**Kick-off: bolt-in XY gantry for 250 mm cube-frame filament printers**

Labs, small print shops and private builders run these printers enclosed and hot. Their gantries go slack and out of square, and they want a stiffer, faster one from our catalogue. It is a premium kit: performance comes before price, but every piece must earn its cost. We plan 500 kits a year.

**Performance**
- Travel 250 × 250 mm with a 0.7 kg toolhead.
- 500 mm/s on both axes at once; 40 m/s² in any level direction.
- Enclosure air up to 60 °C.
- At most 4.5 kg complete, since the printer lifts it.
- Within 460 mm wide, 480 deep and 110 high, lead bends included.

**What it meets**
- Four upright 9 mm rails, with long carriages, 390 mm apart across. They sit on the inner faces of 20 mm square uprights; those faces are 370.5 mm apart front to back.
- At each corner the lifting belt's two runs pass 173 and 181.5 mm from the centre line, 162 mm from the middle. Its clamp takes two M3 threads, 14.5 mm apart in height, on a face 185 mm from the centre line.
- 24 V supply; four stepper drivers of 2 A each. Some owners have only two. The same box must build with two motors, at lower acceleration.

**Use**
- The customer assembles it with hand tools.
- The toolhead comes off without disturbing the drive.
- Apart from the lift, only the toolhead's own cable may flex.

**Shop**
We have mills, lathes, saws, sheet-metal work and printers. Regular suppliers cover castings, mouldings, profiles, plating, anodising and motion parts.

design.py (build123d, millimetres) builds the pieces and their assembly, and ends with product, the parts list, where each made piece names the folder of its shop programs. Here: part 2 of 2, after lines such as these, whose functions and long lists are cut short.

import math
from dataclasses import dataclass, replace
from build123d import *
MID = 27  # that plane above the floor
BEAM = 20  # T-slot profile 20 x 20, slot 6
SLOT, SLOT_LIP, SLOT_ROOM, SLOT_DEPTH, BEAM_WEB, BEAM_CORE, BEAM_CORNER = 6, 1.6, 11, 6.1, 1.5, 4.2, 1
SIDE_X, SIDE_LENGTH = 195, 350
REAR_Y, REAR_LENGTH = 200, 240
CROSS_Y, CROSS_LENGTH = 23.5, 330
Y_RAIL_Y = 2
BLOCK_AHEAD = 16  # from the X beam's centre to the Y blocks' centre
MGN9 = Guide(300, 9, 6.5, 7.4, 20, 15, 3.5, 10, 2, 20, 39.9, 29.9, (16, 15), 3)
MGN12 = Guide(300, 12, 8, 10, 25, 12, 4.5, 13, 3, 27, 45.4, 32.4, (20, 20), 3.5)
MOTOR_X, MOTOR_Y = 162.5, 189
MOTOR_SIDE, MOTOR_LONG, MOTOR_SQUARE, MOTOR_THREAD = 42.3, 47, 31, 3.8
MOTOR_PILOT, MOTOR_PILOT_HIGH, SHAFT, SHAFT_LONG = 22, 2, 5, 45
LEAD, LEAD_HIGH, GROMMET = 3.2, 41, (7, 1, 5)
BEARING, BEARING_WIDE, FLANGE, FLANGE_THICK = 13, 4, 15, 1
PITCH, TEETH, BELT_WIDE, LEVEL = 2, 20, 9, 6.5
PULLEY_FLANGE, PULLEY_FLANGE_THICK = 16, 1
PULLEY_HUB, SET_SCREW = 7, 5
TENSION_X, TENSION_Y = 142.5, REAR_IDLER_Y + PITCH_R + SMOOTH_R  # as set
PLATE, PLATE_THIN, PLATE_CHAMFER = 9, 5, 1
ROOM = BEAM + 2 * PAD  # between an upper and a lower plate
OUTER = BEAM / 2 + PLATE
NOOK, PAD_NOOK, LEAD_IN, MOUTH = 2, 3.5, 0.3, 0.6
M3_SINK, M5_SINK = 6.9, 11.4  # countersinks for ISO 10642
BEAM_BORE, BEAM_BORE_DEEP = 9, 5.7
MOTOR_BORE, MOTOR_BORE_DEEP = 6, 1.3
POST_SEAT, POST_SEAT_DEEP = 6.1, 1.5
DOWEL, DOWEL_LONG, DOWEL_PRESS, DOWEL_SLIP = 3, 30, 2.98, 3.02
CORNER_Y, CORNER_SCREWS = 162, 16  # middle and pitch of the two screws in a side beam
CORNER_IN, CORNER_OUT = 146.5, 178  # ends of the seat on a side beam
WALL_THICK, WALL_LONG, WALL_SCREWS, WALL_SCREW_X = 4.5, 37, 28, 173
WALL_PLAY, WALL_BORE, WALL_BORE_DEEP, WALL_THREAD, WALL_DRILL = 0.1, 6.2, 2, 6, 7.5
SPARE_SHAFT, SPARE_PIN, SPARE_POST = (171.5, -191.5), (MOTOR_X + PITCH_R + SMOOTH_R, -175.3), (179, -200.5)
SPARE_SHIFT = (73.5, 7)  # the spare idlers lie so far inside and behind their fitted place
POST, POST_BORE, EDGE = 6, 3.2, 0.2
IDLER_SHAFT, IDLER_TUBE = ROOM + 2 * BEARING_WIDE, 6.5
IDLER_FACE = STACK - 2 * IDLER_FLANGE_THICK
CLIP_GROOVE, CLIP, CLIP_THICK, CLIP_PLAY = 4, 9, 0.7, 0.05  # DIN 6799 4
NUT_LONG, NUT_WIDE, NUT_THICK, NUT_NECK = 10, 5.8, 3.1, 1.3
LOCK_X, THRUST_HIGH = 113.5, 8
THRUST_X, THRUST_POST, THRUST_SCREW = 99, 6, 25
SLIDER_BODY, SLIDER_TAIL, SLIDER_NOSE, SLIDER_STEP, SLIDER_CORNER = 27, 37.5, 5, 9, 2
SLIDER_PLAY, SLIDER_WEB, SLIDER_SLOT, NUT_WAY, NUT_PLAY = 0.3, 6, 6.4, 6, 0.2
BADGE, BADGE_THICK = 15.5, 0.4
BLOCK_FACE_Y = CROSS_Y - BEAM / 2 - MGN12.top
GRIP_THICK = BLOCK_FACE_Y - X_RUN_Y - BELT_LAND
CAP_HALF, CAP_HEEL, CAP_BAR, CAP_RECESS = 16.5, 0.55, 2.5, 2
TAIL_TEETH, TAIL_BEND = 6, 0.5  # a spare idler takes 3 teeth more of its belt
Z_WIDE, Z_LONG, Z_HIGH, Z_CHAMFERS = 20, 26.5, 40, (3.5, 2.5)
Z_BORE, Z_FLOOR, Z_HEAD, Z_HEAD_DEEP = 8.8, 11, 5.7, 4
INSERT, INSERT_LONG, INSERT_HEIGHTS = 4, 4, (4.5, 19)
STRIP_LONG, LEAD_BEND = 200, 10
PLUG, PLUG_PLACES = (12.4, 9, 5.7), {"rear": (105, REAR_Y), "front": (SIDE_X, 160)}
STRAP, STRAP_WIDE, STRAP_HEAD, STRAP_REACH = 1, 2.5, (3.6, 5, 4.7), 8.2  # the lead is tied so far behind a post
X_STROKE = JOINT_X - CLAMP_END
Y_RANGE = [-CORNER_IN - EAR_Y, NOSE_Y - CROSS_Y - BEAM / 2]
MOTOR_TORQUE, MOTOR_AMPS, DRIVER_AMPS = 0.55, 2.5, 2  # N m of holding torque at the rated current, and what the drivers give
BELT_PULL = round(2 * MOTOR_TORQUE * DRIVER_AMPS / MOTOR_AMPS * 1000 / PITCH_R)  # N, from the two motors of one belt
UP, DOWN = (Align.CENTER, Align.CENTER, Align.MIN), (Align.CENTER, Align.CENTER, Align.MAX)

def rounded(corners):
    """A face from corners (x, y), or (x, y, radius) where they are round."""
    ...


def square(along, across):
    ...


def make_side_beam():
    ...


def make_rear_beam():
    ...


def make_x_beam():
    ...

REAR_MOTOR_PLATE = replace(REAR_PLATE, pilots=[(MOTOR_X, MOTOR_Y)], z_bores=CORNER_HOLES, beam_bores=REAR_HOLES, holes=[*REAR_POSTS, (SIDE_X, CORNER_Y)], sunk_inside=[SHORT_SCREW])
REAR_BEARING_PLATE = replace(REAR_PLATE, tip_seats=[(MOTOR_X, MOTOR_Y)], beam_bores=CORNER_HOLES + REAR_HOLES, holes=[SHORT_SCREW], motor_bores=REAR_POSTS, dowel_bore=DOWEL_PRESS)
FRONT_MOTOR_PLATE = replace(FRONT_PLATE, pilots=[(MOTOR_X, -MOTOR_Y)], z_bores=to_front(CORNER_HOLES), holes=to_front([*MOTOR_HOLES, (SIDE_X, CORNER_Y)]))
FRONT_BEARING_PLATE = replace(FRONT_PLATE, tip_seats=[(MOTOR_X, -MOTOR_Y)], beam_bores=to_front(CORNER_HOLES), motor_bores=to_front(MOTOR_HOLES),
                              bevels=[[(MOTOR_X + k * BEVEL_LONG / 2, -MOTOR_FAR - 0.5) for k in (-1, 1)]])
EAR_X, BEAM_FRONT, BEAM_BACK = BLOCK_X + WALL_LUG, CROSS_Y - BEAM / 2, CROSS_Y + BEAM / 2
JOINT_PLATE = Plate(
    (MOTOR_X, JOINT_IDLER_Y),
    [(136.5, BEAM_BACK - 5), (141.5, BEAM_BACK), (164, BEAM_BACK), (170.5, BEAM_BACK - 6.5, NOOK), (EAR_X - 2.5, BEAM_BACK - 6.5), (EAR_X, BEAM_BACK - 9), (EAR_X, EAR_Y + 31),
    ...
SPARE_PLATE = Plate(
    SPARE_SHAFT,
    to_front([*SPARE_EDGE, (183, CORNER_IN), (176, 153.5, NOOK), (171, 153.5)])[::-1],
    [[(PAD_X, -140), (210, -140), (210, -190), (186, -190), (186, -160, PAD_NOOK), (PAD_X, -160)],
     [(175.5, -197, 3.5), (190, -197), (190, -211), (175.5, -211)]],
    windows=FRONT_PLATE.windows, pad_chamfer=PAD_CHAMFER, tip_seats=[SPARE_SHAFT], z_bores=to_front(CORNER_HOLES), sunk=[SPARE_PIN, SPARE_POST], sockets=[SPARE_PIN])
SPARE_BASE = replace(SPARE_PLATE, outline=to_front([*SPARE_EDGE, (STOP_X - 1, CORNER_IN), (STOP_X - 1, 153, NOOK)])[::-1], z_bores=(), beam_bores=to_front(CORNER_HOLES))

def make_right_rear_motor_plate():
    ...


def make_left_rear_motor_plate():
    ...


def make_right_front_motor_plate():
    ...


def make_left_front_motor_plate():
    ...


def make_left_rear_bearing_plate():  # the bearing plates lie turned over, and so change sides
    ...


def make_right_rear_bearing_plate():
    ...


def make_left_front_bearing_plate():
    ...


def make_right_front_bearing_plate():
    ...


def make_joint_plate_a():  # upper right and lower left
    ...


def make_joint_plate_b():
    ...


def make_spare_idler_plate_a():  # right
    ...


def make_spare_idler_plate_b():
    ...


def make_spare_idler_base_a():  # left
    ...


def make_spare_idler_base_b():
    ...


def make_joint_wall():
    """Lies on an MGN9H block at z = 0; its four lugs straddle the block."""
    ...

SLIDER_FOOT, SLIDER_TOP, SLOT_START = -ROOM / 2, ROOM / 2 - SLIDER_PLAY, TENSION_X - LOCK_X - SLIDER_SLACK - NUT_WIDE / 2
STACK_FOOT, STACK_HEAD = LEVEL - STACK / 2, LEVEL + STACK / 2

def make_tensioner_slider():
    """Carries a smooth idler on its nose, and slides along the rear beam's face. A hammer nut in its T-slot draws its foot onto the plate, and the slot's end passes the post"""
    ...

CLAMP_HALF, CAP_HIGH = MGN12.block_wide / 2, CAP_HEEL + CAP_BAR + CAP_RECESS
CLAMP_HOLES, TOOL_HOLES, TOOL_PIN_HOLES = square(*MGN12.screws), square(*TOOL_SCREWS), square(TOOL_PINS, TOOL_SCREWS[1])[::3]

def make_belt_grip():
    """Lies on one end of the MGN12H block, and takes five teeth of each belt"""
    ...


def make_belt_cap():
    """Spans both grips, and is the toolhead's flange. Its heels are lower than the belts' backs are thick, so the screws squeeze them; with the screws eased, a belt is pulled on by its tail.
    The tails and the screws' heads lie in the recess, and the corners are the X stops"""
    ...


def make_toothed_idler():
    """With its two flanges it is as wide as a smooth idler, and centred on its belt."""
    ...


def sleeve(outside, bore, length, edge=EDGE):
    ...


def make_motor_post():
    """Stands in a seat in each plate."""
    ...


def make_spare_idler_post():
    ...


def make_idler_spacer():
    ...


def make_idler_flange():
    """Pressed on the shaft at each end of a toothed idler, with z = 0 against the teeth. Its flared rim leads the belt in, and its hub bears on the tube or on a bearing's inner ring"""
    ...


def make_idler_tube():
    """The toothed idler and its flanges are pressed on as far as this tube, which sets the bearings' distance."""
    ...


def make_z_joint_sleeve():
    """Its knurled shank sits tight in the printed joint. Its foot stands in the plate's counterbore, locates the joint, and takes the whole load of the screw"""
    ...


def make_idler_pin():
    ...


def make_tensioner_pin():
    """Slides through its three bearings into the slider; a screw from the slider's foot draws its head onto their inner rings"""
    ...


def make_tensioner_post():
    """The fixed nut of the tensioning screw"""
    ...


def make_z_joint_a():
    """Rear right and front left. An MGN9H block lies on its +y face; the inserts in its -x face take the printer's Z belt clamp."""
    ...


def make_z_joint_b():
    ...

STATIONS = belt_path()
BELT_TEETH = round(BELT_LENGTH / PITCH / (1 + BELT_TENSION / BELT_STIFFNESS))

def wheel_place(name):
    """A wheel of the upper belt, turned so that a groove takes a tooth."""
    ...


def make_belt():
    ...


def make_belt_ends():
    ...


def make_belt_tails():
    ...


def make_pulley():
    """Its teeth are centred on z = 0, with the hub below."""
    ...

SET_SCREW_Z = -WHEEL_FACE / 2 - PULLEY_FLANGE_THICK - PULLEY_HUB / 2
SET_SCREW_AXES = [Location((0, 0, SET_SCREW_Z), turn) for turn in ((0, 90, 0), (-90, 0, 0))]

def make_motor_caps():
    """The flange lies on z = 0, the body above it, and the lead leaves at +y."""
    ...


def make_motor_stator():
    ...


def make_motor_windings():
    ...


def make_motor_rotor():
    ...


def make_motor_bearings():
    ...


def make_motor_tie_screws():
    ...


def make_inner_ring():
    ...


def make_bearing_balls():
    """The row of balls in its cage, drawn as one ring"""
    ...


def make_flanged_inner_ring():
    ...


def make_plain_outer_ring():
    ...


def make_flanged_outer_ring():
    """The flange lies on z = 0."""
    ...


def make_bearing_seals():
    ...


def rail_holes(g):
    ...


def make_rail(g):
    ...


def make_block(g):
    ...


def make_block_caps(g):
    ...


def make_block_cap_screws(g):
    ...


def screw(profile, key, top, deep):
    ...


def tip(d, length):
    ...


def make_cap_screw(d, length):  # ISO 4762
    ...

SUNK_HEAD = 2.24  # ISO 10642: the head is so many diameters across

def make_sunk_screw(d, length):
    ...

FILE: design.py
def make_button_screw(length):  # ISO 7380, M3
    return screw([*tip(3, length), (1.5, 0), (2.85, 0), (2.85, 0.9, 1), (1.3, 1.65), (0, 1.65)], 2, 1.65, 1)


def make_set_screw():  # ISO 4026, M3
    return screw([*tip(3, SET_SCREW), (1.5, 0), (0, 0)], 1.5, 0, 1.6)


def make_hammer_nut(d):
    """Its shoulders lie on z = 0, and the slot runs along x."""
    with BuildPart() as nut:
        with BuildSketch():
            Rectangle(NUT_WIDE, NUT_LONG)
        extrude(amount=-NUT_THICK)
        chamfer(nut.edges().filter_by(Axis.X).group_by(Axis.Z)[0], 1)
        with BuildSketch() as neck:
            Rectangle(NUT_WIDE, NUT_WIDE)
            fillet([v for v in neck.vertices() if v.X * v.Y > 0], NUT_WIDE * 0.45)
        extrude(amount=NUT_NECK)
        Hole(d / 2)
    return nut.part


def make_dowel(d, length):
    return sleeve(d, 0, length, LEAD_IN)


CLIP_Z = ROOM / 2 - CLIP_PLAY - CLIP_THICK  # the clips lie between the two bearings


def make_spare_shaft():
    with BuildPart() as shaft:
        with Locations((0, 0, -IDLER_SHAFT / 2)):
            add(make_dowel(SHAFT, IDLER_SHAFT))
        with BuildSketch(Plane.XY.offset(CLIP_Z), Plane.XY.offset(-ROOM / 2)):
            Circle(SHAFT)
            Circle(CLIP_GROOVE / 2, mode=Mode.SUBTRACT)
        extrude(amount=CLIP_THICK + CLIP_PLAY, mode=Mode.SUBTRACT)
    return shaft.part


def make_shaft_clip():  # DIN 6799
    with BuildPart() as clip:
        with BuildSketch():
            Circle(CLIP / 2)
            Circle(CLIP_GROOVE / 2, mode=Mode.SUBTRACT)
            Rectangle(CLIP, 0.84 * CLIP_GROOVE, align=(Align.MIN, Align.CENTER), mode=Mode.SUBTRACT)
        extrude(amount=CLIP_THICK)
    return clip.part


def make_insert():
    with BuildPart() as insert:
        Cylinder(INSERT / 2, INSERT_LONG, align=DOWN)
        Hole(3 / 2)
    return insert.part


def make_badge():
    with BuildPart() as badge:
        Cylinder(BADGE / 2, BADGE_THICK, align=UP)
    return badge.part


def make_cable_tie():
    """Closed round a motor post on the z axis and the lead behind it, with its tail cut off"""
    with BuildPart() as tie:
        with BuildSketch():
            Circle(POST / 2)
            with Locations((0, STRAP_REACH)):
                Circle(LEAD / 2)
            bundle = make_hull()
            offset(amount=STRAP)
            add(bundle, mode=Mode.SUBTRACT)
        extrude(amount=STRAP_WIDE / 2, both=True)
        with Locations(((POST + STRAP_HEAD[0]) / 2, STRAP_REACH / 2, 0)):
            Box(*STRAP_HEAD)
    return tie.part


def make_slot_cover():
    """Flush with the beam's face at y = 0; its two barbed legs catch behind the slot's lips"""
    half, lip = SLOT / 2, -SLOT_LIP
    right = [(half, 0), (half, lip), (half + 0.35, lip), (half - 0.1, lip - 1.2), (half - 0.6, lip - 1.2), (half - 0.6, -0.8)]
    with BuildPart() as strip:
        extrude(rounded(right + [(-x, y) for x, y in reversed(right)]), amount=STRIP_LONG / 2, both=True)
    return strip.part


def make_lead_plug():
    """Four-pole housing of 2.5 mm pitch, with its two keying ribs; the lead enters at -y"""
    with BuildPart() as plug:
        Box(*PLUG, align=UP)
        with Locations((0, 0, PLUG[2])):
            with GridLocations(7.5, 1, 2, 1):
                Box(0.8, PLUG[1], 0.8, align=UP)
        with Locations((0, PLUG[1] / 2, PLUG[2] / 2)):
            with GridLocations(2.5, 1, 4, 1):
                Box(1, 8, 1, mode=Mode.SUBTRACT)
    return plug.part


if __name__ == "__main__":
    # Each list of places is keyed by words that say where the copy sits.
    SIDES, FACES, ENDS = {"right": 1, "left": -1}, {"upper": 1, "lower": -1}, {"rear": 1, "front": -1}
    OVER = Rot(0, 180, 0)
    LEVELS = {"upper belt": Pos(0, 0, MID), "lower belt": Pos(0, 0, MID) * OVER}  # the lower belt's wheels are the upper's, turned over
    M3_SUNK, M5_SUNK = (M3_SINK - 3 * SUNK_HEAD) / 2, (M5_SINK - 5 * SUNK_HEAD) / 2

    def on_plate(unit, side, face, point, depth=0):
        """A place on a plate, so deep under its outer face, with z pointing out of it."""
        s, t, (x, y) = SIDES[side], FACES[face], point
        x, y, z = (x - SPARE_SHIFT[0], y + SPARE_SHIFT[1], OUTER) if unit == "spare" else (x, y, MID)
        return Pos(s * x, y, z + t * (OUTER - depth)) * (OVER if t < 0 else Pos())

    PLATES = {("rear", "upper"): REAR_MOTOR_PLATE, ("rear", "lower"): REAR_BEARING_PLATE, ("front", "upper"): FRONT_MOTOR_PLATE, ("front", "lower"): FRONT_BEARING_PLATE,
              **{("joint", face): JOINT_PLATE for face in FACES}, ("spare", "upper"): SPARE_PLATE, ("spare", "lower"): SPARE_BASE}

    def in_plates(feature, depth, units=("rear", "front", "joint", "spare")):
        return {(unit, side, face, k): on_plate(unit, side, face, point, depth) for (unit, face), p in PLATES.items() if unit in units for side in SIDES for k, point in enumerate(getattr(p, feature))}

    def side_of(level, wheel):
        return "right" if (STATIONS[wheel]["x"] > 0) == (level == "upper belt") else "left"

    def at_wheels(wheels, z, turn=Pos()):
        return {(wheel, level, side_of(level, wheel)): place * (wheel_place(wheel) if STATIONS[wheel]["r"] > 0 else Pos(STATIONS[wheel]["x"], STATIONS[wheel]["y"])) * Pos(0, 0, z) * turn
                for wheel in wheels for level, place in LEVELS.items()}

    def tagged(places, tag):
        return {(*key, tag): place for key, place in places.items()}

    FITTED, SMOOTH, TOOTHED = ("rear", "front", "joint"), ("joint", "front", "tensioner"), ("joint idler", "rear idler")
    plates = {(unit, side, face): on_plate(unit, side, face, p.origin, PLATE) for (unit, face), p in PLATES.items() for side in SIDES}
    a_hand = {key: place for key, place in plates.items() if SIDES[key[1]] == FACES[key[2]]}
    b_hand = {key: place for key, place in plates.items() if key not in a_hand}
    joint_plates_a, joint_plates_b = [{key: place for key, place in hand.items() if "joint" in key} for hand in (a_hand, b_hand)]

    side_beams = {(side,): Pos(s * SIDE_X, 0, MID) * Rot(90, 0, 0) for side, s in SIDES.items()}
    y_rails = {(side,): Location(Plane((s * (SIDE_X - BEAM / 2), Y_RAIL_Y, MID), (0, 1, 0), (-s, 0, 0))) for side, s in SIDES.items()}
    y_blocks = {key: place * Pos(CROSS_Y - BLOCK_AHEAD - Y_RAIL_Y, 0, 0) for key, place in y_rails.items()}
    x_rail = Pos(0, BEAM_FRONT, MID) * Rot(90, 0, 0)
    walls = {key: place * Pos(0, 0, MGN9.top) * OVER for key, place in y_blocks.items()}
    clamps = {(side,): x_rail * Pos(0, 0, MGN12.top) * Rot(0, 0, 90 - 90 * s) for side, s in SIDES.items()}
    cap = x_rail * Pos(0, 0, MGN12.top + GRIP_THICK)

    motors = {(end, side): Pos(s * MOTOR_X, e * MOTOR_Y, MID + OUTER) for end, e in ENDS.items() for side, s in SIDES.items()}
    pulleys = at_wheels(("rear motor", "front motor"), LEVEL)
    set_screws = {(*key, k): place * axis * Pos(0, 0, SHAFT / 2 + SET_SCREW) for key, place in pulleys.items() for k, axis in enumerate(SET_SCREW_AXES)}
    toothed_idlers, shafts, tubes = [at_wheels(TOOTHED, z) for z in (LEVEL - IDLER_FACE / 2, -IDLER_SHAFT / 2, -ROOM / 2)]
    idler_flanges = {**tagged(at_wheels(TOOTHED, LEVEL - IDLER_FACE / 2, OVER), "foot"), **tagged(at_wheels(TOOTHED, LEVEL + IDLER_FACE / 2), "head")}
    spacers = at_wheels(("joint", "front"), STACK_HEAD)
    idler_pins = at_wheels(("joint", "front"), 0)
    flanged = {**tagged(in_plates("idler_seats", PLATE_THIN), "housed"), **tagged(in_plates("tip_seats", PLATE_THIN), "tip"),
               **tagged(at_wheels(SMOOTH, STACK_FOOT), "foot"), **tagged(at_wheels(SMOOTH, STACK_HEAD, OVER), "head")}
    plain = at_wheels(SMOOTH, STACK_FOOT + BEARING_WIDE)
    motor_posts = {key: place * OVER for key, place in in_plates("motor_bores", PLATE - POST_SEAT_DEEP).items()}
    # A spare idler takes over the smooth idler and the pulley of the mount that it replaces: with its two clips off, the shaft slides out by hand.
    spare_shafts = {(side,): on_plate("spare", side, "upper", SPARE_SHAFT, OUTER) for side in SIDES}
    clips = {(side, face): place * Pos(0, 0, t * (CLIP_Z + CLIP_THICK / 2) - CLIP_THICK / 2) * Rot(0, 0, 90 - 90 * SIDES[side]) for (side,), place in spare_shafts.items() for face, t in FACES.items()}
    spare_posts = {(side,): on_plate("spare", side, "upper", SPARE_POST, PLATE + BEAM) for side in SIDES}
    dowels = {key: place for key, place in in_plates("dowels", OUTER + DOWEL_LONG / 2).items() if "upper" in key}

    # A tensioner is pushed on by its M3 screw until the belt has its tension, and is then locked. It is drawn as set, and has no joint
    sliders = at_wheels(["tensioner"], 0)
    pin_screws = at_wheels(["tensioner"], SLIDER_FOOT + M3_SUNK, OVER)
    thrust_posts = {key: place * Pos(TENSION_X - THRUST_X, 0, 0) for key, place in sliders.items()}
    thrust_screws = {key: place * Pos(SLIDER_BODY + THRUST_SCREW, 0, THRUST_HIGH) * Rot(0, 90, 0) for key, place in sliders.items()}
    lock_screws = {key: place * Pos(TENSION_X - LOCK_X, 0, M5_SUNK - OUTER) * OVER for key, place in sliders.items()}
    lock_nuts = {key: place * Pos(TENSION_X - LOCK_X, 0, SLIDER_FOOT + SLIDER_WEB) * OVER for key, place in sliders.items()}

    z_joints = {(end, side): Pos(s * SIDE_X, e * CORNER_Y, MID + OUTER) * Rot(0, 0, 90 - 90 * e) for end, e in ENDS.items() for side, s in SIDES.items()}
    z_joints_a = {key: place for key, place in z_joints.items() if ENDS[key[0]] == SIDES[key[1]]}
    z_joints_b = {key: place for key, place in z_joints.items() if key not in z_joints_a}
    z_blocks = {key: place * Location(Plane((0, Z_LONG / 2 + MGN9.top, Z_HIGH / 2), (0, 0, 1), (0, -1, 0))) for key, place in z_joints.items()}
    z_block_screws = {(*key, k): place * Pos(x, y, MGN9.top + Z_LONG - Z_HEAD_DEEP) for key, place in z_blocks.items() for k, (x, y) in enumerate(square(*MGN9.screws))}
    inserts = {(*key, z): place * Rot(0, 0, 180 * (key in z_joints_b)) * Location((-Z_WIDE / 2, 0, z), (0, -90, 0)) for key, place in z_joints.items() for z in INSERT_HEIGHTS}

    beam_screws = in_plates("beam_bores", BEAM_BORE_DEEP, FITTED)
    z_screws, z_sleeves = in_plates("z_bores", -Z_FLOOR, FITTED), in_plates("z_bores", 0, FITTED)
    beam_seats = {**tagged(in_plates("beam_bores", PLATE + SLOT_LIP, FITTED), "bored"), **tagged(in_plates("z_bores", PLATE + SLOT_LIP, FITTED), "sleeved")}
    in_side_beam = {key for key, place in beam_seats.items() if abs(abs(place.position.X) - SIDE_X) < 0.1}
    beam_nuts = {(*key, "side beam" if key in in_side_beam else "cross beam"): place * Rot(0, 0, 90 * (key in in_side_beam)) for key, place in beam_seats.items()}
    rails = {**{("y", *key): (place, MGN9) for key, place in y_rails.items()}, ("x",): (x_rail, MGN12)}
    rail_screws = {(*key, k): place * Pos(x, 0, g.high - g.sink) for key, (place, g) in rails.items() for k, x in enumerate(rail_holes(g))}
    rail_nuts = {(*key, k): place * Pos(x, 0, -SLOT_LIP) for key, (place, g) in rails.items() for k, x in enumerate(rail_holes(g))}
    motor_screws = in_plates("motor_bores", MOTOR_BORE_DEEP)
    short_screws = {key: place * OVER for key, place in in_plates("sunk_inside", PLATE_THIN - M3_SUNK).items()}
    sunk_screws = in_plates("sunk", M3_SUNK, FITTED)
    spare_screws = {(side, face): on_plate("spare", side, face, SPARE_POST, M3_SUNK) for side in SIDES for face in FACES}
    wall_screws = {(*key, k): place * Pos(x, y, MGN9.top + WALL_THICK - WALL_BORE_DEEP) for key, place in y_blocks.items() for k, (x, y) in enumerate(square(*MGN9.screws))}
    clamp_screws = {(k,): cap * Pos(x, y, CAP_HEEL + CAP_BAR) for k, (x, y) in enumerate(CLAMP_HOLES)}

    strips = {(side,): Pos(s * SIDE_X, 0, MID - BEAM / 2) * Rot(-90, 0, 0) for side, s in SIDES.items()}
    plugs = {(end, side): Pos(s * x, y, 0) * Rot(0, 0, 90 * s * (end == "rear")) for end, (x, y) in PLUG_PLACES.items() for side, s in SIDES.items()}
    ties = {(end, side): Pos(s * (MOTOR_X - MOTOR_SQUARE / 2), e * MOTOR_Y + MOTOR_SQUARE / 2, MID) * (OVER if s < 0 else Pos()) * Pos(0, 0, -LEVEL) for end, e in ENDS.items() for side, s in SIDES.items()}
    belts = {(level,): place * Pos(0, 0, LEVEL - BELT_WIDE / 2) for level, place in LEVELS.items()}

    def each(places, piece):
        return [place * piece for place in places.values()]

    assembly = Compound(children=[
        *each(side_beams, make_side_beam()),  # Side beam
        Pos(0, REAR_Y, MID) * Rot(0, 90, 0) * make_rear_beam(),  # Rear beam-1
        Pos(0, CROSS_Y, MID) * Rot(0, 90, 0) * make_x_beam(),  # X beam-1
        plates["rear", "right", "upper"] * make_right_rear_motor_plate(),  # Right rear motor plate-1
        plates["rear", "left", "upper"] * make_left_rear_motor_plate(),  # Left rear motor plate-1
        plates["rear", "right", "lower"] * make_right_rear_bearing_plate(),  # Right rear bearing plate-1
        plates["rear", "left", "lower"] * make_left_rear_bearing_plate(),  # Left rear bearing plate-1
        plates["front", "right", "upper"] * make_right_front_motor_plate(),  # Right front motor plate-1
        plates["front", "left", "upper"] * make_left_front_motor_plate(),  # Left front motor plate-1
        plates["front", "right", "lower"] * make_right_front_bearing_plate(),  # Right front bearing plate-1
        plates["front", "left", "lower"] * make_left_front_bearing_plate(),  # Left front bearing plate-1
        *each(joint_plates_a, make_joint_plate_a()),  # Joint plate A
        *each(joint_plates_b, make_joint_plate_b()),  # Joint plate B
        plates["spare", "right", "upper"] * make_spare_idler_plate_a(),  # Spare idler plate A-1
        plates["spare", "left", "upper"] * make_spare_idler_plate_b(),  # Spare idler plate B-1
        plates["spare", "left", "lower"] * make_spare_idler_base_a(),  # Spare idler base A-1
        plates["spare", "right", "lower"] * make_spare_idler_base_b(),  # Spare idler base B-1
        *each(walls, make_joint_wall()),  # Joint wall
        *each(belts, make_belt()),  # Belt
        *each(belts, make_belt_ends()),  # Belt ends
        *each(belts, make_belt_tails()),  # Belt tails
        *each(clamps, make_belt_grip()),  # Belt grip
        cap * make_belt_cap(),  # Belt cap-1
        *each(sliders, make_tensioner_slider()),  # Tensioner slider
        *each(sliders, make_tensioner_pin()),  # Tensioner pin
        *each(thrust_posts, make_tensioner_post()),  # Tensioner post
        *each(toothed_idlers, make_toothed_idler()),  # Toothed idler
        *each(idler_flanges, make_idler_flange()),  # Idler flange
        *each(idler_pins, make_idler_pin()),  # Idler pin
        *each(spacers, make_idler_spacer()),  # Idler spacer
        *each(tubes, make_idler_tube()),  # Idler tube
        *each(motor_posts, make_motor_post()),  # Motor post
        *each(spare_posts, make_spare_idler_post()),  # Spare idler post
        *each(z_sleeves, make_z_joint_sleeve()),  # Z joint sleeve
        *each(z_joints_a, make_z_joint_a()),  # Z joint A
        *each(z_joints_b, make_z_joint_b()),  # Z joint B
        *each(motors, make_motor_caps()),  # Motor caps
        *each(motors, make_motor_stator()),  # Motor stator
        *each(motors, make_motor_windings()),  # Motor windings
        *each(motors, make_motor_rotor()),  # Motor rotor
        *each(motors, make_motor_bearings()),  # Motor bearings
        *each(motors, make_motor_tie_screws()),  # Motor tie screws
        *each(pulleys, make_pulley()),  # Drive pulley
        *each(set_screws, make_set_screw()),  # Pulley set screw
        *each(y_rails, make_rail(MGN9)),  # Y rail
        *each(y_blocks, make_block(MGN9)),  # Y block
        *each(y_blocks, make_block_caps(MGN9)),  # Y block end caps
        *each(y_blocks, make_block_cap_screws(MGN9)),  # Y block cap screws
        x_rail * make_rail(MGN12),  # X rail-1
        x_rail * make_block(MGN12),  # X block-1
        x_rail * make_block_caps(MGN12),  # X block end caps-1
        x_rail * make_block_cap_screws(MGN12),  # X block cap screws-1
        *each(z_blocks, make_block(MGN9)),  # Z block
        *each(z_blocks, make_block_caps(MGN9)),  # Z block end caps
        *each(z_blocks, make_block_cap_screws(MGN9)),  # Z block cap screws
        *each(flanged, make_flanged_outer_ring()),  # Flanged bearing outer ring
        *each(flanged, make_flanged_inner_ring()),  # Flanged bearing inner ring
        *each(flanged, make_bearing_balls()),  # Flanged bearing balls
        *each(flanged, make_bearing_seals()),  # Flanged bearing seals
        *each(plain, make_plain_outer_ring()),  # Plain bearing outer ring
        *each(plain, make_inner_ring()),  # Plain bearing inner ring
        *each(shafts, make_dowel(SHAFT, IDLER_SHAFT)),  # Idler shaft
        *each(spare_shafts, make_spare_shaft()),  # Spare shaft
        *each(clips, make_shaft_clip()),  # Shaft clip
        *each(dowels, make_dowel(DOWEL, DOWEL_LONG)),  # Plate dowel
        *each(beam_screws, make_cap_screw(5, 8)),  # Beam screw
        *each(z_screws, make_cap_screw(5, 25)),  # Z joint screw
        *each(beam_nuts, make_hammer_nut(5)),  # Beam nut
        *each(rail_screws, make_cap_screw(3, 8)),  # Rail screw
        *each(rail_nuts, make_hammer_nut(3)),  # Rail nut
        *each(motor_screws, make_cap_screw(3, 40)),  # Motor screw
        *each(short_screws, make_sunk_screw(3, 8)),  # Short motor screw
        *each(sunk_screws, make_sunk_screw(3, 10)),  # Plate screw
        *each(pin_screws, make_sunk_screw(3, 10)),  # Pin screw
        *each(spare_screws, make_sunk_screw(3, 16)),  # Spare post screw
        *each(wall_screws, make_button_screw(5)),  # Wall screw
        *each(clamp_screws, make_button_screw(8)),  # Clamp screw
        *each(z_block_screws, make_cap_screw(3, 25)),  # Z block screw
        *each(thrust_screws, make_cap_screw(3, THRUST_SCREW)),  # Tensioning screw
        *each(lock_screws, make_sunk_screw(5, 16)),  # Lock screw
        *each(lock_nuts, make_hammer_nut(5)),  # Lock nut
        *each(inserts, make_insert()),  # Brass insert
        on_plate("rear", "left", "upper", (LOCK_X, TENSION_Y)) * make_badge(),  # Badge-1
        *each(strips, make_slot_cover()),  # Slot cover
        *each(ties, make_cable_tie()),  # Cable tie
        *each(plugs, make_lead_plug()),  # Lead plug
    ])

    def named(piece, places, *words):
        """The names of the copies whose key has all these words."""
        return [f"{piece}-{k}" for k, key in enumerate(places, 1) if set(words) <= set(key)]

    def bearing(part, *words):
        return named(f"Flanged bearing {part}", flanged, *words)

    def outer_rings(*words):
        return bearing("outer ring", *words) + bearing("seals", *words)

    def whole_bearing(*words):
        return outer_rings(*words) + bearing("balls", *words) + bearing("inner ring", *words)

    def plate_name(unit, side, face):
        if unit in ENDS:
            return f"{side.capitalize()} {unit} {'motor' if face == 'upper' else 'bearing'} plate-1"
        if unit == "spare":
            return f"Spare idler {'plate' if face == 'upper' else 'base'} {'A' if (unit, side, face) in a_hand else 'B'}-1"
        return (named("Joint plate A", joint_plates_a, side, face) + named("Joint plate B", joint_plates_b, side, face))[0]

    def motor_parts(end, side):
        return [named(f"Motor {part}", motors, end, side)[0] for part in ("caps", "stator", "windings", "rotor", "bearings", "tie screws")]

    def block_parts(axis, places, *words):
        return [name for part in ("", " end caps", " cap screws") for name in named(f"{axis} block{part}", places, *words)]

    def tapped(d, holes):
        return [{"male": False, "d": d, "pitch": {3: 0.5, 5: 0.8}[d], "from": list(a), "to": list(b)} for a, b in holes]

    def block_threads(g):
        return tapped(3, [((x, y, g.top), (x, y, g.top - g.thread)) for x, y in square(*g.screws)])

    def made(name, material="aluminium 6061-T6", finish="black anodised"):
        return {name: {"folder": name.lower().replace(" ", "_"), "material": material, "finish": finish}}

    def bought(name, material, finish, grams, **more):
        return {"bought": name, "material": material, "finish": finish, "grams": grams, **more}

    STEPPER = f"NEMA stepper motor 17, 42 x {MOTOR_LONG}, round shaft {SHAFT} x {SHAFT_LONG}, {MOTOR_TORQUE} N m, {MOTOR_AMPS} A"
    Y_GUIDE, X_GUIDE = "miniature guideway MGN9H, rail 300, 2.55 kN", "miniature guideway MGN12H, rail 300, 3.72 kN"
    Z_GUIDE, F695 = "carriage miniature 9, long, 2.55 kN, for the printer's Z rail", "flanged ball bearing F695-2RS C3, 5 x 13 x 4"
    BELT = f"timing belt round-tooth 2 mm, {BELT_WIDE} wide, open, {(BELT_TEETH + 2 * TAIL_TEETH) * PITCH} long"
    M5_NUT = bought("hammer nut for profile 20, slot 6, M5, steel", "mild steel", "zinc steel", 1, threads=tapped(5, [((0, 0, NUT_NECK), (0, 0, -NUT_THICK))]))
    pieces = {}
    for name in ("Side beam", "Rear beam", "X beam"):
        pieces |= made(name, "aluminium 6063-T6")
    for name in [f"{side} {end} {kind} plate" for side in ("Right", "Left") for end in ENDS for kind in ("motor", "bearing")]:
        pieces |= made(name)
    for name in ("Joint plate A", "Joint plate B", "Spare idler plate A", "Spare idler plate B", "Spare idler base A", "Spare idler base B", "Joint wall", "Tensioner slider", "Belt grip", "Belt cap"):
        pieces |= made(name)
    for name in ("Toothed idler", "Idler flange", "Idler tube", "Motor post", "Spare idler post"):
        pieces |= made(name, finish="aluminium")
    for name in ("Idler spacer", "Tensioner post", "Z joint sleeve"):
        pieces |= made(name, "brass C360", "brass")
    for name in ("Idler pin", "Tensioner pin"):
        pieces |= made(name, "stainless steel 303", "stainless steel")
    pieces |= made("Z joint A", "ASA", "#38383a plastic") | made("Z joint B", "ASA", "#38383a plastic")
    pieces |= {
        "Motor caps": bought(STEPPER, "die-cast aluminium", "#262626 paint", 62, threads=tapped(3, [((x, y, 0), (x, y, MOTOR_THREAD)) for x, y in square(MOTOR_SQUARE, MOTOR_SQUARE)])),
        "Motor stator": bought(STEPPER, "laminated steel", "#222222 paint", 150),
        "Motor windings": bought(STEPPER, "copper", "copper", 36),
        "Motor rotor": bought(STEPPER, "steel", "ground steel", 104),
        "Motor bearings": bought(STEPPER, "bearing steel", "steel", 10),
        "Motor tie screws": bought(STEPPER, "steel", "zinc steel", 9),
        "Drive pulley": bought("timing pulley GT2, 20 teeth, 10 mm belt, bore 5", "aluminium 6061", "aluminium", 7,
                               threads=tapped(3, [((SHAFT / 2 * i, SHAFT / 2 * j, SET_SCREW_Z), (PULLEY_FLANGE / 2 * i, PULLEY_FLANGE / 2 * j, SET_SCREW_Z)) for i, j in ((1, 0), (0, 1))])),
        "Pulley set screw": {"bought": f"ISO4026 M3x{SET_SCREW}"},
        "Belt": bought(BELT, "rubber EPDM", "black rubber", 15, flexible=True),
        "Belt ends": bought(BELT, "rubber EPDM", "black rubber", 3.7, flexible=True),
        "Belt tails": bought(BELT, "rubber EPDM", "black rubber", 0.6, flexible=True),
        "Y rail": bought(Y_GUIDE, "bearing steel", "ground steel", 114),
        "Y block": bought(Y_GUIDE, "bearing steel", "ground steel", 24, threads=block_threads(MGN9)),
        "Y block end caps": bought(Y_GUIDE, "acetal (POM)", "black plastic", 1.6),
        "Y block cap screws": bought(Y_GUIDE, "stainless steel", "stainless steel", 0.13),
        "X rail": bought(X_GUIDE, "bearing steel", "ground steel", 195),
        "X block": bought(X_GUIDE, "bearing steel", "ground steel", 50, threads=block_threads(MGN12)),
        "X block end caps": bought(X_GUIDE, "acetal (POM)", "black plastic", 3.5),
        "X block cap screws": bought(X_GUIDE, "stainless steel", "stainless steel", 0.13),
        "Z block": bought(Z_GUIDE, "bearing steel", "ground steel", 24, threads=block_threads(MGN9)),
        "Z block end caps": bought(Z_GUIDE, "acetal (POM)", "black plastic", 1.6),
        "Z block cap screws": bought(Z_GUIDE, "stainless steel", "stainless steel", 0.13),
        "Flanged bearing outer ring": bought(F695, "bearing steel", "ground steel", 1.6),

        "Flanged bearing inner ring": bought(F695, "bearing steel", "ground steel", 0.6),
        "Flanged bearing balls": bought(F695, "bearing steel", "steel", 0.6),
        "Flanged bearing seals": bought(F695, "rubber NBR", "black rubber", 0.06),
        "Plain bearing outer ring": {"bought": "BEARING 695"},
        "Plain bearing inner ring": {"bought": "BEARING 695"},
        "Idler shaft": bought(f"hardened and ground shaft {SHAFT} h6 x {IDLER_SHAFT}, steel", "hardened steel, 60 HRC", "ground steel", 5.5),
        "Spare shaft": bought(f"hardened and ground shaft {SHAFT} h6 x {IDLER_SHAFT}, steel, with two grooves for DIN 6799 clips", "hardened steel, 60 HRC", "ground steel", 5.4),
        "Shaft clip": {"bought": f"DIN6799 {CLIP_GROOVE}", "finish": "blackened steel"},
        "Plate dowel": {"bought": f"ISO2338 {DOWEL}x{DOWEL_LONG}"},
        "Beam screw": {"bought": "ISO4762 M5x8", "finish": "stainless steel"},
        "Z joint screw": {"bought": "ISO4762 M5x25", "finish": "blackened steel"},
        "Beam nut": M5_NUT,
        "Rail screw": {"bought": "ISO4762 M3x8", "finish": "stainless steel"},
        "Rail nut": bought("hammer nut for profile 20, slot 6, M3, steel", "mild steel", "zinc steel", 1.4, threads=tapped(3, [((0, 0, NUT_NECK), (0, 0, -NUT_THICK))])),
        "Motor screw": {"bought": "ISO4762 M3x40", "finish": "stainless steel"},
        "Short motor screw": {"bought": "ISO10642 M3x8", "finish": "stainless steel"},
        "Plate screw": {"bought": "ISO10642 M3x10", "finish": "stainless steel"},
        "Pin screw": {"bought": "ISO10642 M3x10", "finish": "stainless steel"},
        "Spare post screw": {"bought": "ISO10642 M3x16", "finish": "blackened steel"},
        "Wall screw": {"bought": "ISO7380 M3x5", "finish": "stainless steel"},
        "Clamp screw": {"bought": "ISO7380 M3x8", "finish": "blackened steel"},
        "Z block screw": {"bought": "ISO4762 M3x25", "finish": "stainless steel"},
        "Tensioning screw": bought(f"socket head cap screw M3 x {THRUST_SCREW}, threaded to the head, A2", "stainless steel", "stainless steel", 1.5,
                                   threads=[{"male": True, "d": 3, "pitch": 0.5, "from": [0, 0, 0], "to": [0, 0, -THRUST_SCREW]}]),
        "Lock screw": {"bought": "ISO10642 M5x16", "finish": "stainless steel"},
        "Lock nut": M5_NUT,
        "Brass insert": {"bought": f"INSERT M3x{INSERT_LONG}"},
        "Badge": bought(f"self-adhesive disc {BADGE}, white", "PVC", "white plastic", 0.1),
        "Slot cover": bought(f"cover strip for slot 6, {STRIP_LONG} long", "PP", "black plastic", 1.5, flexible=True),
        "Cable tie": bought("cable tie 2.5 x 100, nylon, 80 N", "pa66", "black plastic", 0.2, flexible=True),
        "Lead plug": bought("plug housing with crimp contacts, 4 poles, 2.5 mm pitch, keyed, 3 A", "PA6", "white plastic", 0.6)}

    # Bodies, and a hinge for every shaft and smooth idler
    bodies = {"frame": ["Rear beam-1"],
              "X beam": ["X beam-1", "X rail-1", *block_parts("Y", y_blocks), *named("Joint wall", walls), *named("Wall screw", wall_screws), *[plate_name("joint", side, face) for side in SIDES for face in FACES],
                         *named("Beam screw", beam_screws, "joint"), *named("Beam nut", beam_nuts, "joint"), *named("Plate screw", sunk_screws, "joint"), *named("Rail screw", rail_screws, "x"),
                         *named("Rail nut", rail_nuts, "x"), *outer_rings("joint", "housed"), *bearing("balls", "joint"), *named("Idler pin", idler_pins, "joint"), *named("Idler spacer", spacers, "joint"),
                         *bearing("inner ring", "joint", "foot"), *bearing("inner ring", "joint", "head"), *named("Plain bearing inner ring", plain, "joint"), *named("Belt ends", belts)],
              "carriage": [*block_parts("X", [()]), *named("Belt grip", clamps), "Belt cap-1", *named("Clamp screw", clamp_screws), *named("Belt tails", belts)]}
    joints = [{"name": "Y", "type": "slide", "on": "frame", "moves": "X beam", "at": [0, CROSS_Y - BLOCK_AHEAD, MID], "axis": [0, 1, 0], "range": Y_RANGE},
              {"name": "X", "type": "slide", "on": "X beam", "moves": "carriage", "at": [0, BLOCK_FACE_Y, MID], "axis": [1, 0, 0], "range": [-X_STROKE, X_STROKE]}]
    joins = [[named("Flanged bearing outer ring", flanged, *key)[0], plate_name(*key[:3]), "press"] for key in flanged if "tip" in key]

    couples, on_belts = [], {}

    def turns(wheel, level):
        """Degrees of a wheel for a millimetre of each axis."""
        per_mm = math.degrees(1 / STATIONS[wheel]["r"])
        return {"X": per_mm, "Y": 0 if "joint" in wheel else -per_mm if level == "upper belt" else per_mm}

    def spins(name, on, place, copies):
        bodies[name] = copies
        joints.append({"name": name, "type": "hinge", "on": on, "moves": name, "at": list(place.position), "axis": [0, 0, 1]})

    for (wheel, level, side), place in pulleys.items():
        end, pulley = wheel.split()[0], named("Drive pulley", pulleys, wheel, side)[0]
        motor, cage = f"{side} {wheel}", f"{side} {wheel} cage"
        rotor = [*named("Motor rotor", motors, end, side), *bearing("inner ring", end, side, "tip"), pulley, *named("Pulley set screw", set_screws, wheel, side)]
        if end == "rear":
            spins(cage, "frame", place, bearing("balls", end, side, "tip"))
            spins(motor, cage, place, rotor)
            couples += [{"follows": joint, "drive": axis, "ratio": turns(wheel, level)[axis], "belt": named("Belt", belts, level)[0], "between": [pulley, "Belt grip-1"]}
                        for joint, axis in ((motor, "X"), (cage, "Y"))]
        else:
            spins(motor, "frame", place, rotor)
            on_belts[motor] = turns(wheel, level)
    for (wheel, level, side), place in toothed_idlers.items():
        unit, shaft, idler = wheel.split()[0], named("Idler shaft", shafts, wheel, side)[0], named("Toothed idler", toothed_idlers, wheel, side)[0]
        pressed = [idler, *named("Idler flange", idler_flanges, wheel, side)]
        spins(f"{side} {wheel}", "X beam" if unit == "joint" else "frame", place,
              [shaft, *pressed, *bearing("inner ring", unit, side, "housed"), *named("Idler tube", tubes, wheel, side)])
        on_belts[f"{side} {wheel}"] = turns(wheel, level)
        joins += [[copy, shaft, "press"] for copy in pressed]
    for (wheel, level, side), place in plain.items():
        spins(f"{side} {wheel} roller", "X beam" if wheel == "joint" else "frame", place, [*outer_rings(wheel, level), *named("Plain bearing outer ring", plain, wheel, level)])
        on_belts[f"{side} {wheel} roller"] = turns(wheel, level)

    def head_to(x, y):
        """A move of the carriage, in which every wheel rolls with its belt."""
        return {"move": {"X": x, "Y": y, **{name: round(per_mm["X"] * x + per_mm["Y"] * y, 1) for name, per_mm in on_belts.items()}}, "seconds": 1}

    for side in SIDES:
        joins += [[named("Plate dowel", dowels, side)[0], plate_name("rear", side, "lower"), "press"],
                  [named("Slot cover", strips, side)[0], named("Side beam", side_beams, side)[0], "snap"]]

    def z_joint_name(end, side):
        return (named("Z joint A", z_joints_a, end, side) + named("Z joint B", z_joints_b, end, side))[0]

    joins += [[insert, z_joint_name(*key), "press"] for key in z_joints for insert in named("Brass insert", inserts, *key)]  # they are melted in with a hot tip
    joins += [[copy, z_joint_name(*key), "press"] for key in z_joints for copy in named("Z joint sleeve", z_sleeves, *key)]
    joins += [["Badge-1", plate_name("rear", "left", "upper"), "glue"]]
    joins += [[named("Cable tie", ties, *key)[0], named("Motor post", motor_posts, *key, 0)[0], "tie"] for key in ties]

    # Order of assembly. Every screw has threadlocker: a weak grade on the tensioners, and a dry patch where it passes through a printed joint.
    # M5 screws take 3 N m, M3 screws 0.8, and those of the Z blocks, whose heads bear on the print, 0.15.
    ABOVE, BELOW, AHEAD, BEHIND = [0, 0, 1], [0, 0, -1], [0, -1, 0], [0, 1, 0]

    def put(copies, way, travel=60, **more):
        return {"put": [copies] if isinstance(copies, str) else copies, "from": list(way), "travel": travel, **more}

    def group(name, steps, way, travel=80):
        return [{"group": name, "steps": [{"put": steps[0]}, *steps[1:]]}, put(f"@{name}", way, travel)]

    def thin_end(wheel, side):
        return ABOVE if side_of("upper belt", wheel) == side else BELOW

    def thick_end(wheel, side):
        return [-v for v in thin_end(wheel, side)]

    def smooth_idler(wheel, side, headed=False):
        """Three bearings go onto their pin, the flanges outward."""
        middle = named("Plain bearing outer ring", plain, wheel, side) + named("Plain bearing inner ring", plain, wheel, side)
        stack = [whole_bearing(wheel, side, "foot"), middle, whole_bearing(wheel, side, "head")]
        return [put(copies, thick_end(wheel, side), 25) for copies in stack[::-1]] if headed else [put(copies, thin_end(wheel, side), 20) for copies in stack]

    def pinned_idler(wheel, side):
        return group(f"{side} {wheel} smooth idler", [named("Idler pin", idler_pins, wheel, side), *smooth_idler(wheel, side), put(named("Idler spacer", spacers, wheel, side), thin_end(wheel, side), 20)], ABOVE)

    def toothed_idler(wheel, side):
        """The shaft stands on a flat anvil, flush in its first bearing, and flange, idler and flange are pressed down to the tube in turn. The unit then drops into its seat."""
        way = thin_end(wheel, side)
        first, last = [whole_bearing(wheel.split()[0], side, face, "housed") for face in (("lower", "upper") if way == ABOVE else ("upper", "lower"))]
        foot, head = [named("Idler flange", idler_flanges, wheel, side, end) for end in ("foot", "head")]
        stack = [first, named("Idler tube", tubes, wheel, side), foot, named("Toothed idler", toothed_idlers, wheel, side), head, last]
        return group(f"{side} {wheel} shaft", [named("Idler shaft", shafts, wheel, side), *[put(copies, way, 40) for copies in stack]], ABOVE)

    def motor_unit(end, side):
        screws = [put(name, place.z_axis.direction, 10) for name, (key, place) in zip(named("Pulley set screw", set_screws), set_screws.items()) if {f"{end} motor", side} <= set(key)]
        return group(f"{side} {end} motor unit", [motor_parts(end, side), put(named("Drive pulley", pulleys, f"{end} motor", side), BELOW), *screws], ABOVE)

    def rail_screwed(words, block, way, along):
        """The block is pushed aside for the screws that it covers."""
        centre = next(iter(y_blocks.values())).position if "y" in words else x_rail.position
        screws = {name: abs((place.position - centre).dot(Vector(along))) < 30 for name, (key, place) in zip(named("Rail screw", rail_screws), rail_screws.items()) if set(words) <= set(key)}
        return [put([name for name, covered in screws.items() if covered], way, 20, aside={part: [70 * v for v in along] for part in block}), put([name for name, covered in screws.items() if not covered], way, 20)]

    order = [{"put": ["Rear beam-1"]}]
    for side, s in SIDES.items():
        out, inward = [s, 0, 0], [-s, 0, 0]
        y_block = block_parts("Y", y_blocks, side)
        rear_plate, front_plate = [group(f"{side} {end} bottom", [[plate_name(end, side, "lower")], put(whole_bearing(end, side, "tip"), ABOVE, 20)], BELOW) for end in ENDS]
        order += [put(named("Beam nut", beam_nuts, "rear", side, "cross beam"), out, 40), *rear_plate]
        order += group(f"{side} side beam", [
            named("Side beam", side_beams, side), put(named("Rail nut", rail_nuts, side), AHEAD, SIDE_LENGTH), put(named("Beam nut", beam_nuts, "rear", side, "side beam"), BEHIND, 40),
            put(named("Beam nut", beam_nuts, "front", side), AHEAD, 40), put(named("Y rail", y_rails, side) + y_block, inward), *rail_screwed(("y", side), y_block, inward, BEHIND),
            put(named("Joint wall", walls, side), inward), put(named("Wall screw", wall_screws, side), inward, 20)], ABOVE)
        order += [put(named("Beam screw", beam_screws, "rear", side, "lower"), BELOW, 20), *front_plate, put(named("Beam screw", beam_screws, "front", side), BELOW, 20)]
    for side, s in SIDES.items():
        order += [put(named("Motor post", motor_posts, side), ABOVE), put(named("Plate dowel", dowels, side), ABOVE), put(named("Tensioner post", thrust_posts, side), ABOVE), *toothed_idler("rear idler", side)]
        order += group(f"{side} rear top", [[plate_name("rear", side, "upper")], *motor_unit("rear", side), put(named("Short motor screw", short_screws, side), BELOW, 20)], ABOVE)
        order += [put(named("Beam screw", beam_screws, "rear", side, "upper"), ABOVE, 20), put(named("Motor screw", motor_screws, "rear", side), BELOW)]
        order += group(f"{side} tensioner", [named("Tensioner pin", sliders, side), *smooth_idler("tensioner", side, headed=True), put(named("Tensioner slider", sliders, side), thick_end("tensioner", side), 30),
                                             put(named("Pin screw", pin_screws, side), thick_end("tensioner", side), 20), put(named("Lock nut", lock_nuts, side), [-s, 0, 0], 15)], AHEAD, 40)
        order += [put(named("Lock screw", lock_screws, side), [0, 0, s], 25), put(named("Tensioning screw", thrust_screws, side), [-s, 0, 0], 30)]
        order += [*pinned_idler("front", side), put(named("Plate screw", sunk_screws, "front", side, "lower"), BELOW, 20), put(plate_name("front", side, "upper"), ABOVE),
                  put(named("Plate screw", sunk_screws, "front", side, "upper"), ABOVE, 20), *motor_unit("front", side), put(named("Motor screw", motor_screws, "front", side), BELOW)]
        for end, e in ENDS.items():
            order += group(f"{side} {end} Z joint", [[z_joint_name(end, side)], put(named("Brass insert", inserts, end, side), [-s, 0, 0], 10), put(named("Z joint sleeve", z_sleeves, end, side), BELOW, 20),
                                                     put(block_parts("Z", z_blocks, end, side), [0, e, 0], 20), put(named("Z block screw", z_block_screws, end, side), [0, -e, 0], 35)], ABOVE)
            order += [put(named("Z joint screw", z_screws, end, side), ABOVE)]
        pair = [toothed_idler("joint idler", side)[0], pinned_idler("joint", side)[0]]  # their flanges overlap, so they are lowered together
        order += [put(plate_name("joint", side, "lower"), BELOW), *pair, put([f"@{idler['group']}" for idler in pair], ABOVE), put(named("Plate screw", sunk_screws, "joint", side, "lower"), BELOW, 20)]
    x_block = block_parts("X", [()])
    order += group("X beam unit", [["X beam-1"], put(named("Rail nut", rail_nuts, "x"), [1, 0, 0], CROSS_LENGTH), *[put(named("Beam nut", beam_nuts, "joint", side), [s, 0, 0], 40) for side, s in SIDES.items()],
                                   put(["X rail-1", *x_block], AHEAD), *rail_screwed(("x",), x_block, AHEAD, [1, 0, 0])], ABOVE)
    order += [put(named("Beam screw", beam_screws, "joint", "lower"), BELOW, 20), put([plate_name("joint", side, "upper") for side in SIDES], ABOVE)]
    order += [put(named("Beam screw", beam_screws, "joint", "upper") + named("Plate screw", sunk_screws, "joint", "upper"), ABOVE, 20), put(named("Belt grip", clamps), AHEAD, 20),
              put("Belt cap-1", AHEAD, 20), put(named("Clamp screw", clamp_screws), AHEAD, 20),
              # The tensioners come out again while the belts are threaded, and the clamp screws are eased until the tails are pulled through
              *[{"put": [name for part in ("Belt", "Belt ends", "Belt tails") for name in named(part, belts, level)], "in_place": "threaded"} for level in LEVELS], put("Badge-1", ABOVE, 10),
              {"put": named("Cable tie", ties), "in_place": "tied"}, put(named("Slot cover", strips), BELOW, 10), put(named("Lead plug", plugs), BEHIND, 20)]
    for side in SIDES:
        lower, upper = plate_name("spare", side, "lower"), plate_name("spare", side, "upper")
        shaft, post = named("Spare shaft", spare_shafts, side), named("Spare idler post", spare_posts, side)
        bodies[f"{side} spare"] = [lower, upper, *post, *outer_rings("spare", side), *bearing("balls", "spare", side), *named("Spare post screw", spare_screws, side)]
        joints.append({"name": f"{side} spare", "type": "slide", "on": "frame", "moves": f"{side} spare", "at": list(plates["spare", side, "lower"].position), "axis": ABOVE,
                       "range": [0, 60], "loose": True})
        spins(f"{side} spare shaft", f"{side} spare", spare_shafts[side,], [*shaft, *bearing("inner ring", "spare", side), *named("Shaft clip", clips, side)])
        order += group(f"{side} spare idler", [
            [lower], put(whole_bearing("spare", side, "lower"), ABOVE, 20), put(post, ABOVE), put(named("Spare post screw", spare_screws, side, "lower"), BELOW, 20),
            *group(f"{side} spare top", [[upper], put(whole_bearing("spare", side, "upper"), BELOW, 20)], ABOVE), put(named("Spare post screw", spare_screws, side, "upper"), ABOVE, 20),
            put(shaft, ABOVE), put(named("Shaft clip", clips, side), [-SIDES[side], 0, 0], 20)], ABOVE)

    def lead(end, side):
        """A motor's lead, as points with their directions: down behind the motor to its tie, and from the front one, past the Z belt's way, back in the side beam's lower slot.
        A lead is 2 m long, and its plug goes into the printer's controller; here it ends under the rear corner"""
        s, high, low, (plug_x, plug_y) = SIDES[side], MID + OUTER + LEAD_HIGH, PLUG[2] / 2, PLUG_PLACES[end]
        x, y, face = MOTOR_X - MOTOR_SQUARE / 2, ENDS[end] * MOTOR_Y + MOTOR_SQUARE / 2, ENDS[end] * MOTOR_Y + MOTOR_SIDE / 2
        tied, slot = y + STRAP_REACH, MID - BEAM / 2 + SLOT_DEPTH - LEAD / 2 - 0.4
        way = [((MOTOR_X, face, high), BEHIND), ((MOTOR_X - 2, face + LEAD_BEND, high - LEAD_BEND), BELOW), ((x, tied, MID + OUTER), BELOW), ((x, tied, low + LEAD_BEND), BELOW)]
        if end == "front":
            way += [((x + LEAD_BEND, tied - 2, low), (1, -0.4, 0)), ((SIDE_X - LEAD_BEND, y, low), (1, 0, 0)), ((SIDE_X, y + LEAD_BEND, low), BEHIND), ((SIDE_X, -CORNER_IN, low), BEHIND),
                    ((SIDE_X, -STRIP_LONG / 2 - 5, slot), BEHIND), ((SIDE_X, STRIP_LONG / 2 + 5, slot), BEHIND), ((SIDE_X, CORNER_IN, low), BEHIND), ((plug_x, plug_y - PLUG[1] / 2, low), BEHIND)]
        else:
            way += [((x - LEAD_BEND, tied - 2, low), (-1, -0.4, 0)), ((plug_x + PLUG[1] / 2, plug_y, low), (-1, 0, 0))]
        return {"d": LEAD, "finish": "black rubber", "through": [["frame", [s * p[0], *p[1:]], [s * d[0], *d[1:]]] for p, d in way]}

    product = {
        "name": "Milled CoreXY printer gantry, four motors, 250 size",
        "yearly": 500,
        "pieces": pieces,
        "bodies": bodies,
        "joins": joins,
        "joints": joints,
        "stops": [{"joint": "Y", "at": Y_RANGE[0], "between": [plate_name("joint", "right", "upper"), plate_name("front", "right", "upper")]},
                  {"joint": "Y", "at": Y_RANGE[1], "between": [plate_name("joint", "right", "upper"), plate_name("rear", "right", "upper")]},
                  *[{"joint": "X", "at": s * X_STROKE, "between": ["Belt cap-1", plate_name("joint", side, "upper")]} for side, s in SIDES.items()]],
        "couples": couples,
        # Both belts and all four motors move each axis. Each drive names one motor, and is rated for the two of its belt
        "drives": [{"joint": "X", "by": ["Motor stator-2", "Motor rotor-2"], "with": "Y", "rated": BELT_PULL / 2, "peak": BELT_PULL, "speed": 500},
                   {"joint": "Y", "by": ["Motor stator-1", "Motor rotor-1"], "with": "X", "rated": BELT_PULL / 2, "peak": BELT_PULL, "speed": 500}],
        "tools": [{"on": "Belt cap-1", "at": [0, BLOCK_FACE_Y - GRIP_THICK - CAP_HIGH, MID], "payload_kg": 0.7}],
        # Supply: 24 V, 8.3 A from the printer's 200 W unit, behind its fused mains switch, which cuts all four drivers.
        # Each motor has its own chopper driver (2 A RMS, 2.8 A peak) on the printer's controller, by one lead of 4 x 0.35 mm2 with a keyed plug:
        # rear left and front right drive the upper belt, rear right and front left the lower. The drivers home both axes by stall detection at 0.7 A, which is 48 N on a belt.
        "cables": [lead(end, side) for end in ENDS for side in SIDES],
        "order": order,
        "show": [head_to(x, y) for x, y in ((-110, -110), (110, -110), (110, 110), (-110, 110), (60, -60), (0, 0))],
        "stands": False,
        "mounted": named("Z block", z_blocks),  # they slide on the printer's Z rails, and its Z belts carry the weight at the joints' inserts
        "part_of": "cube-frame filament printer",
        "spec": {"grams": 3900, "volts": 24}}
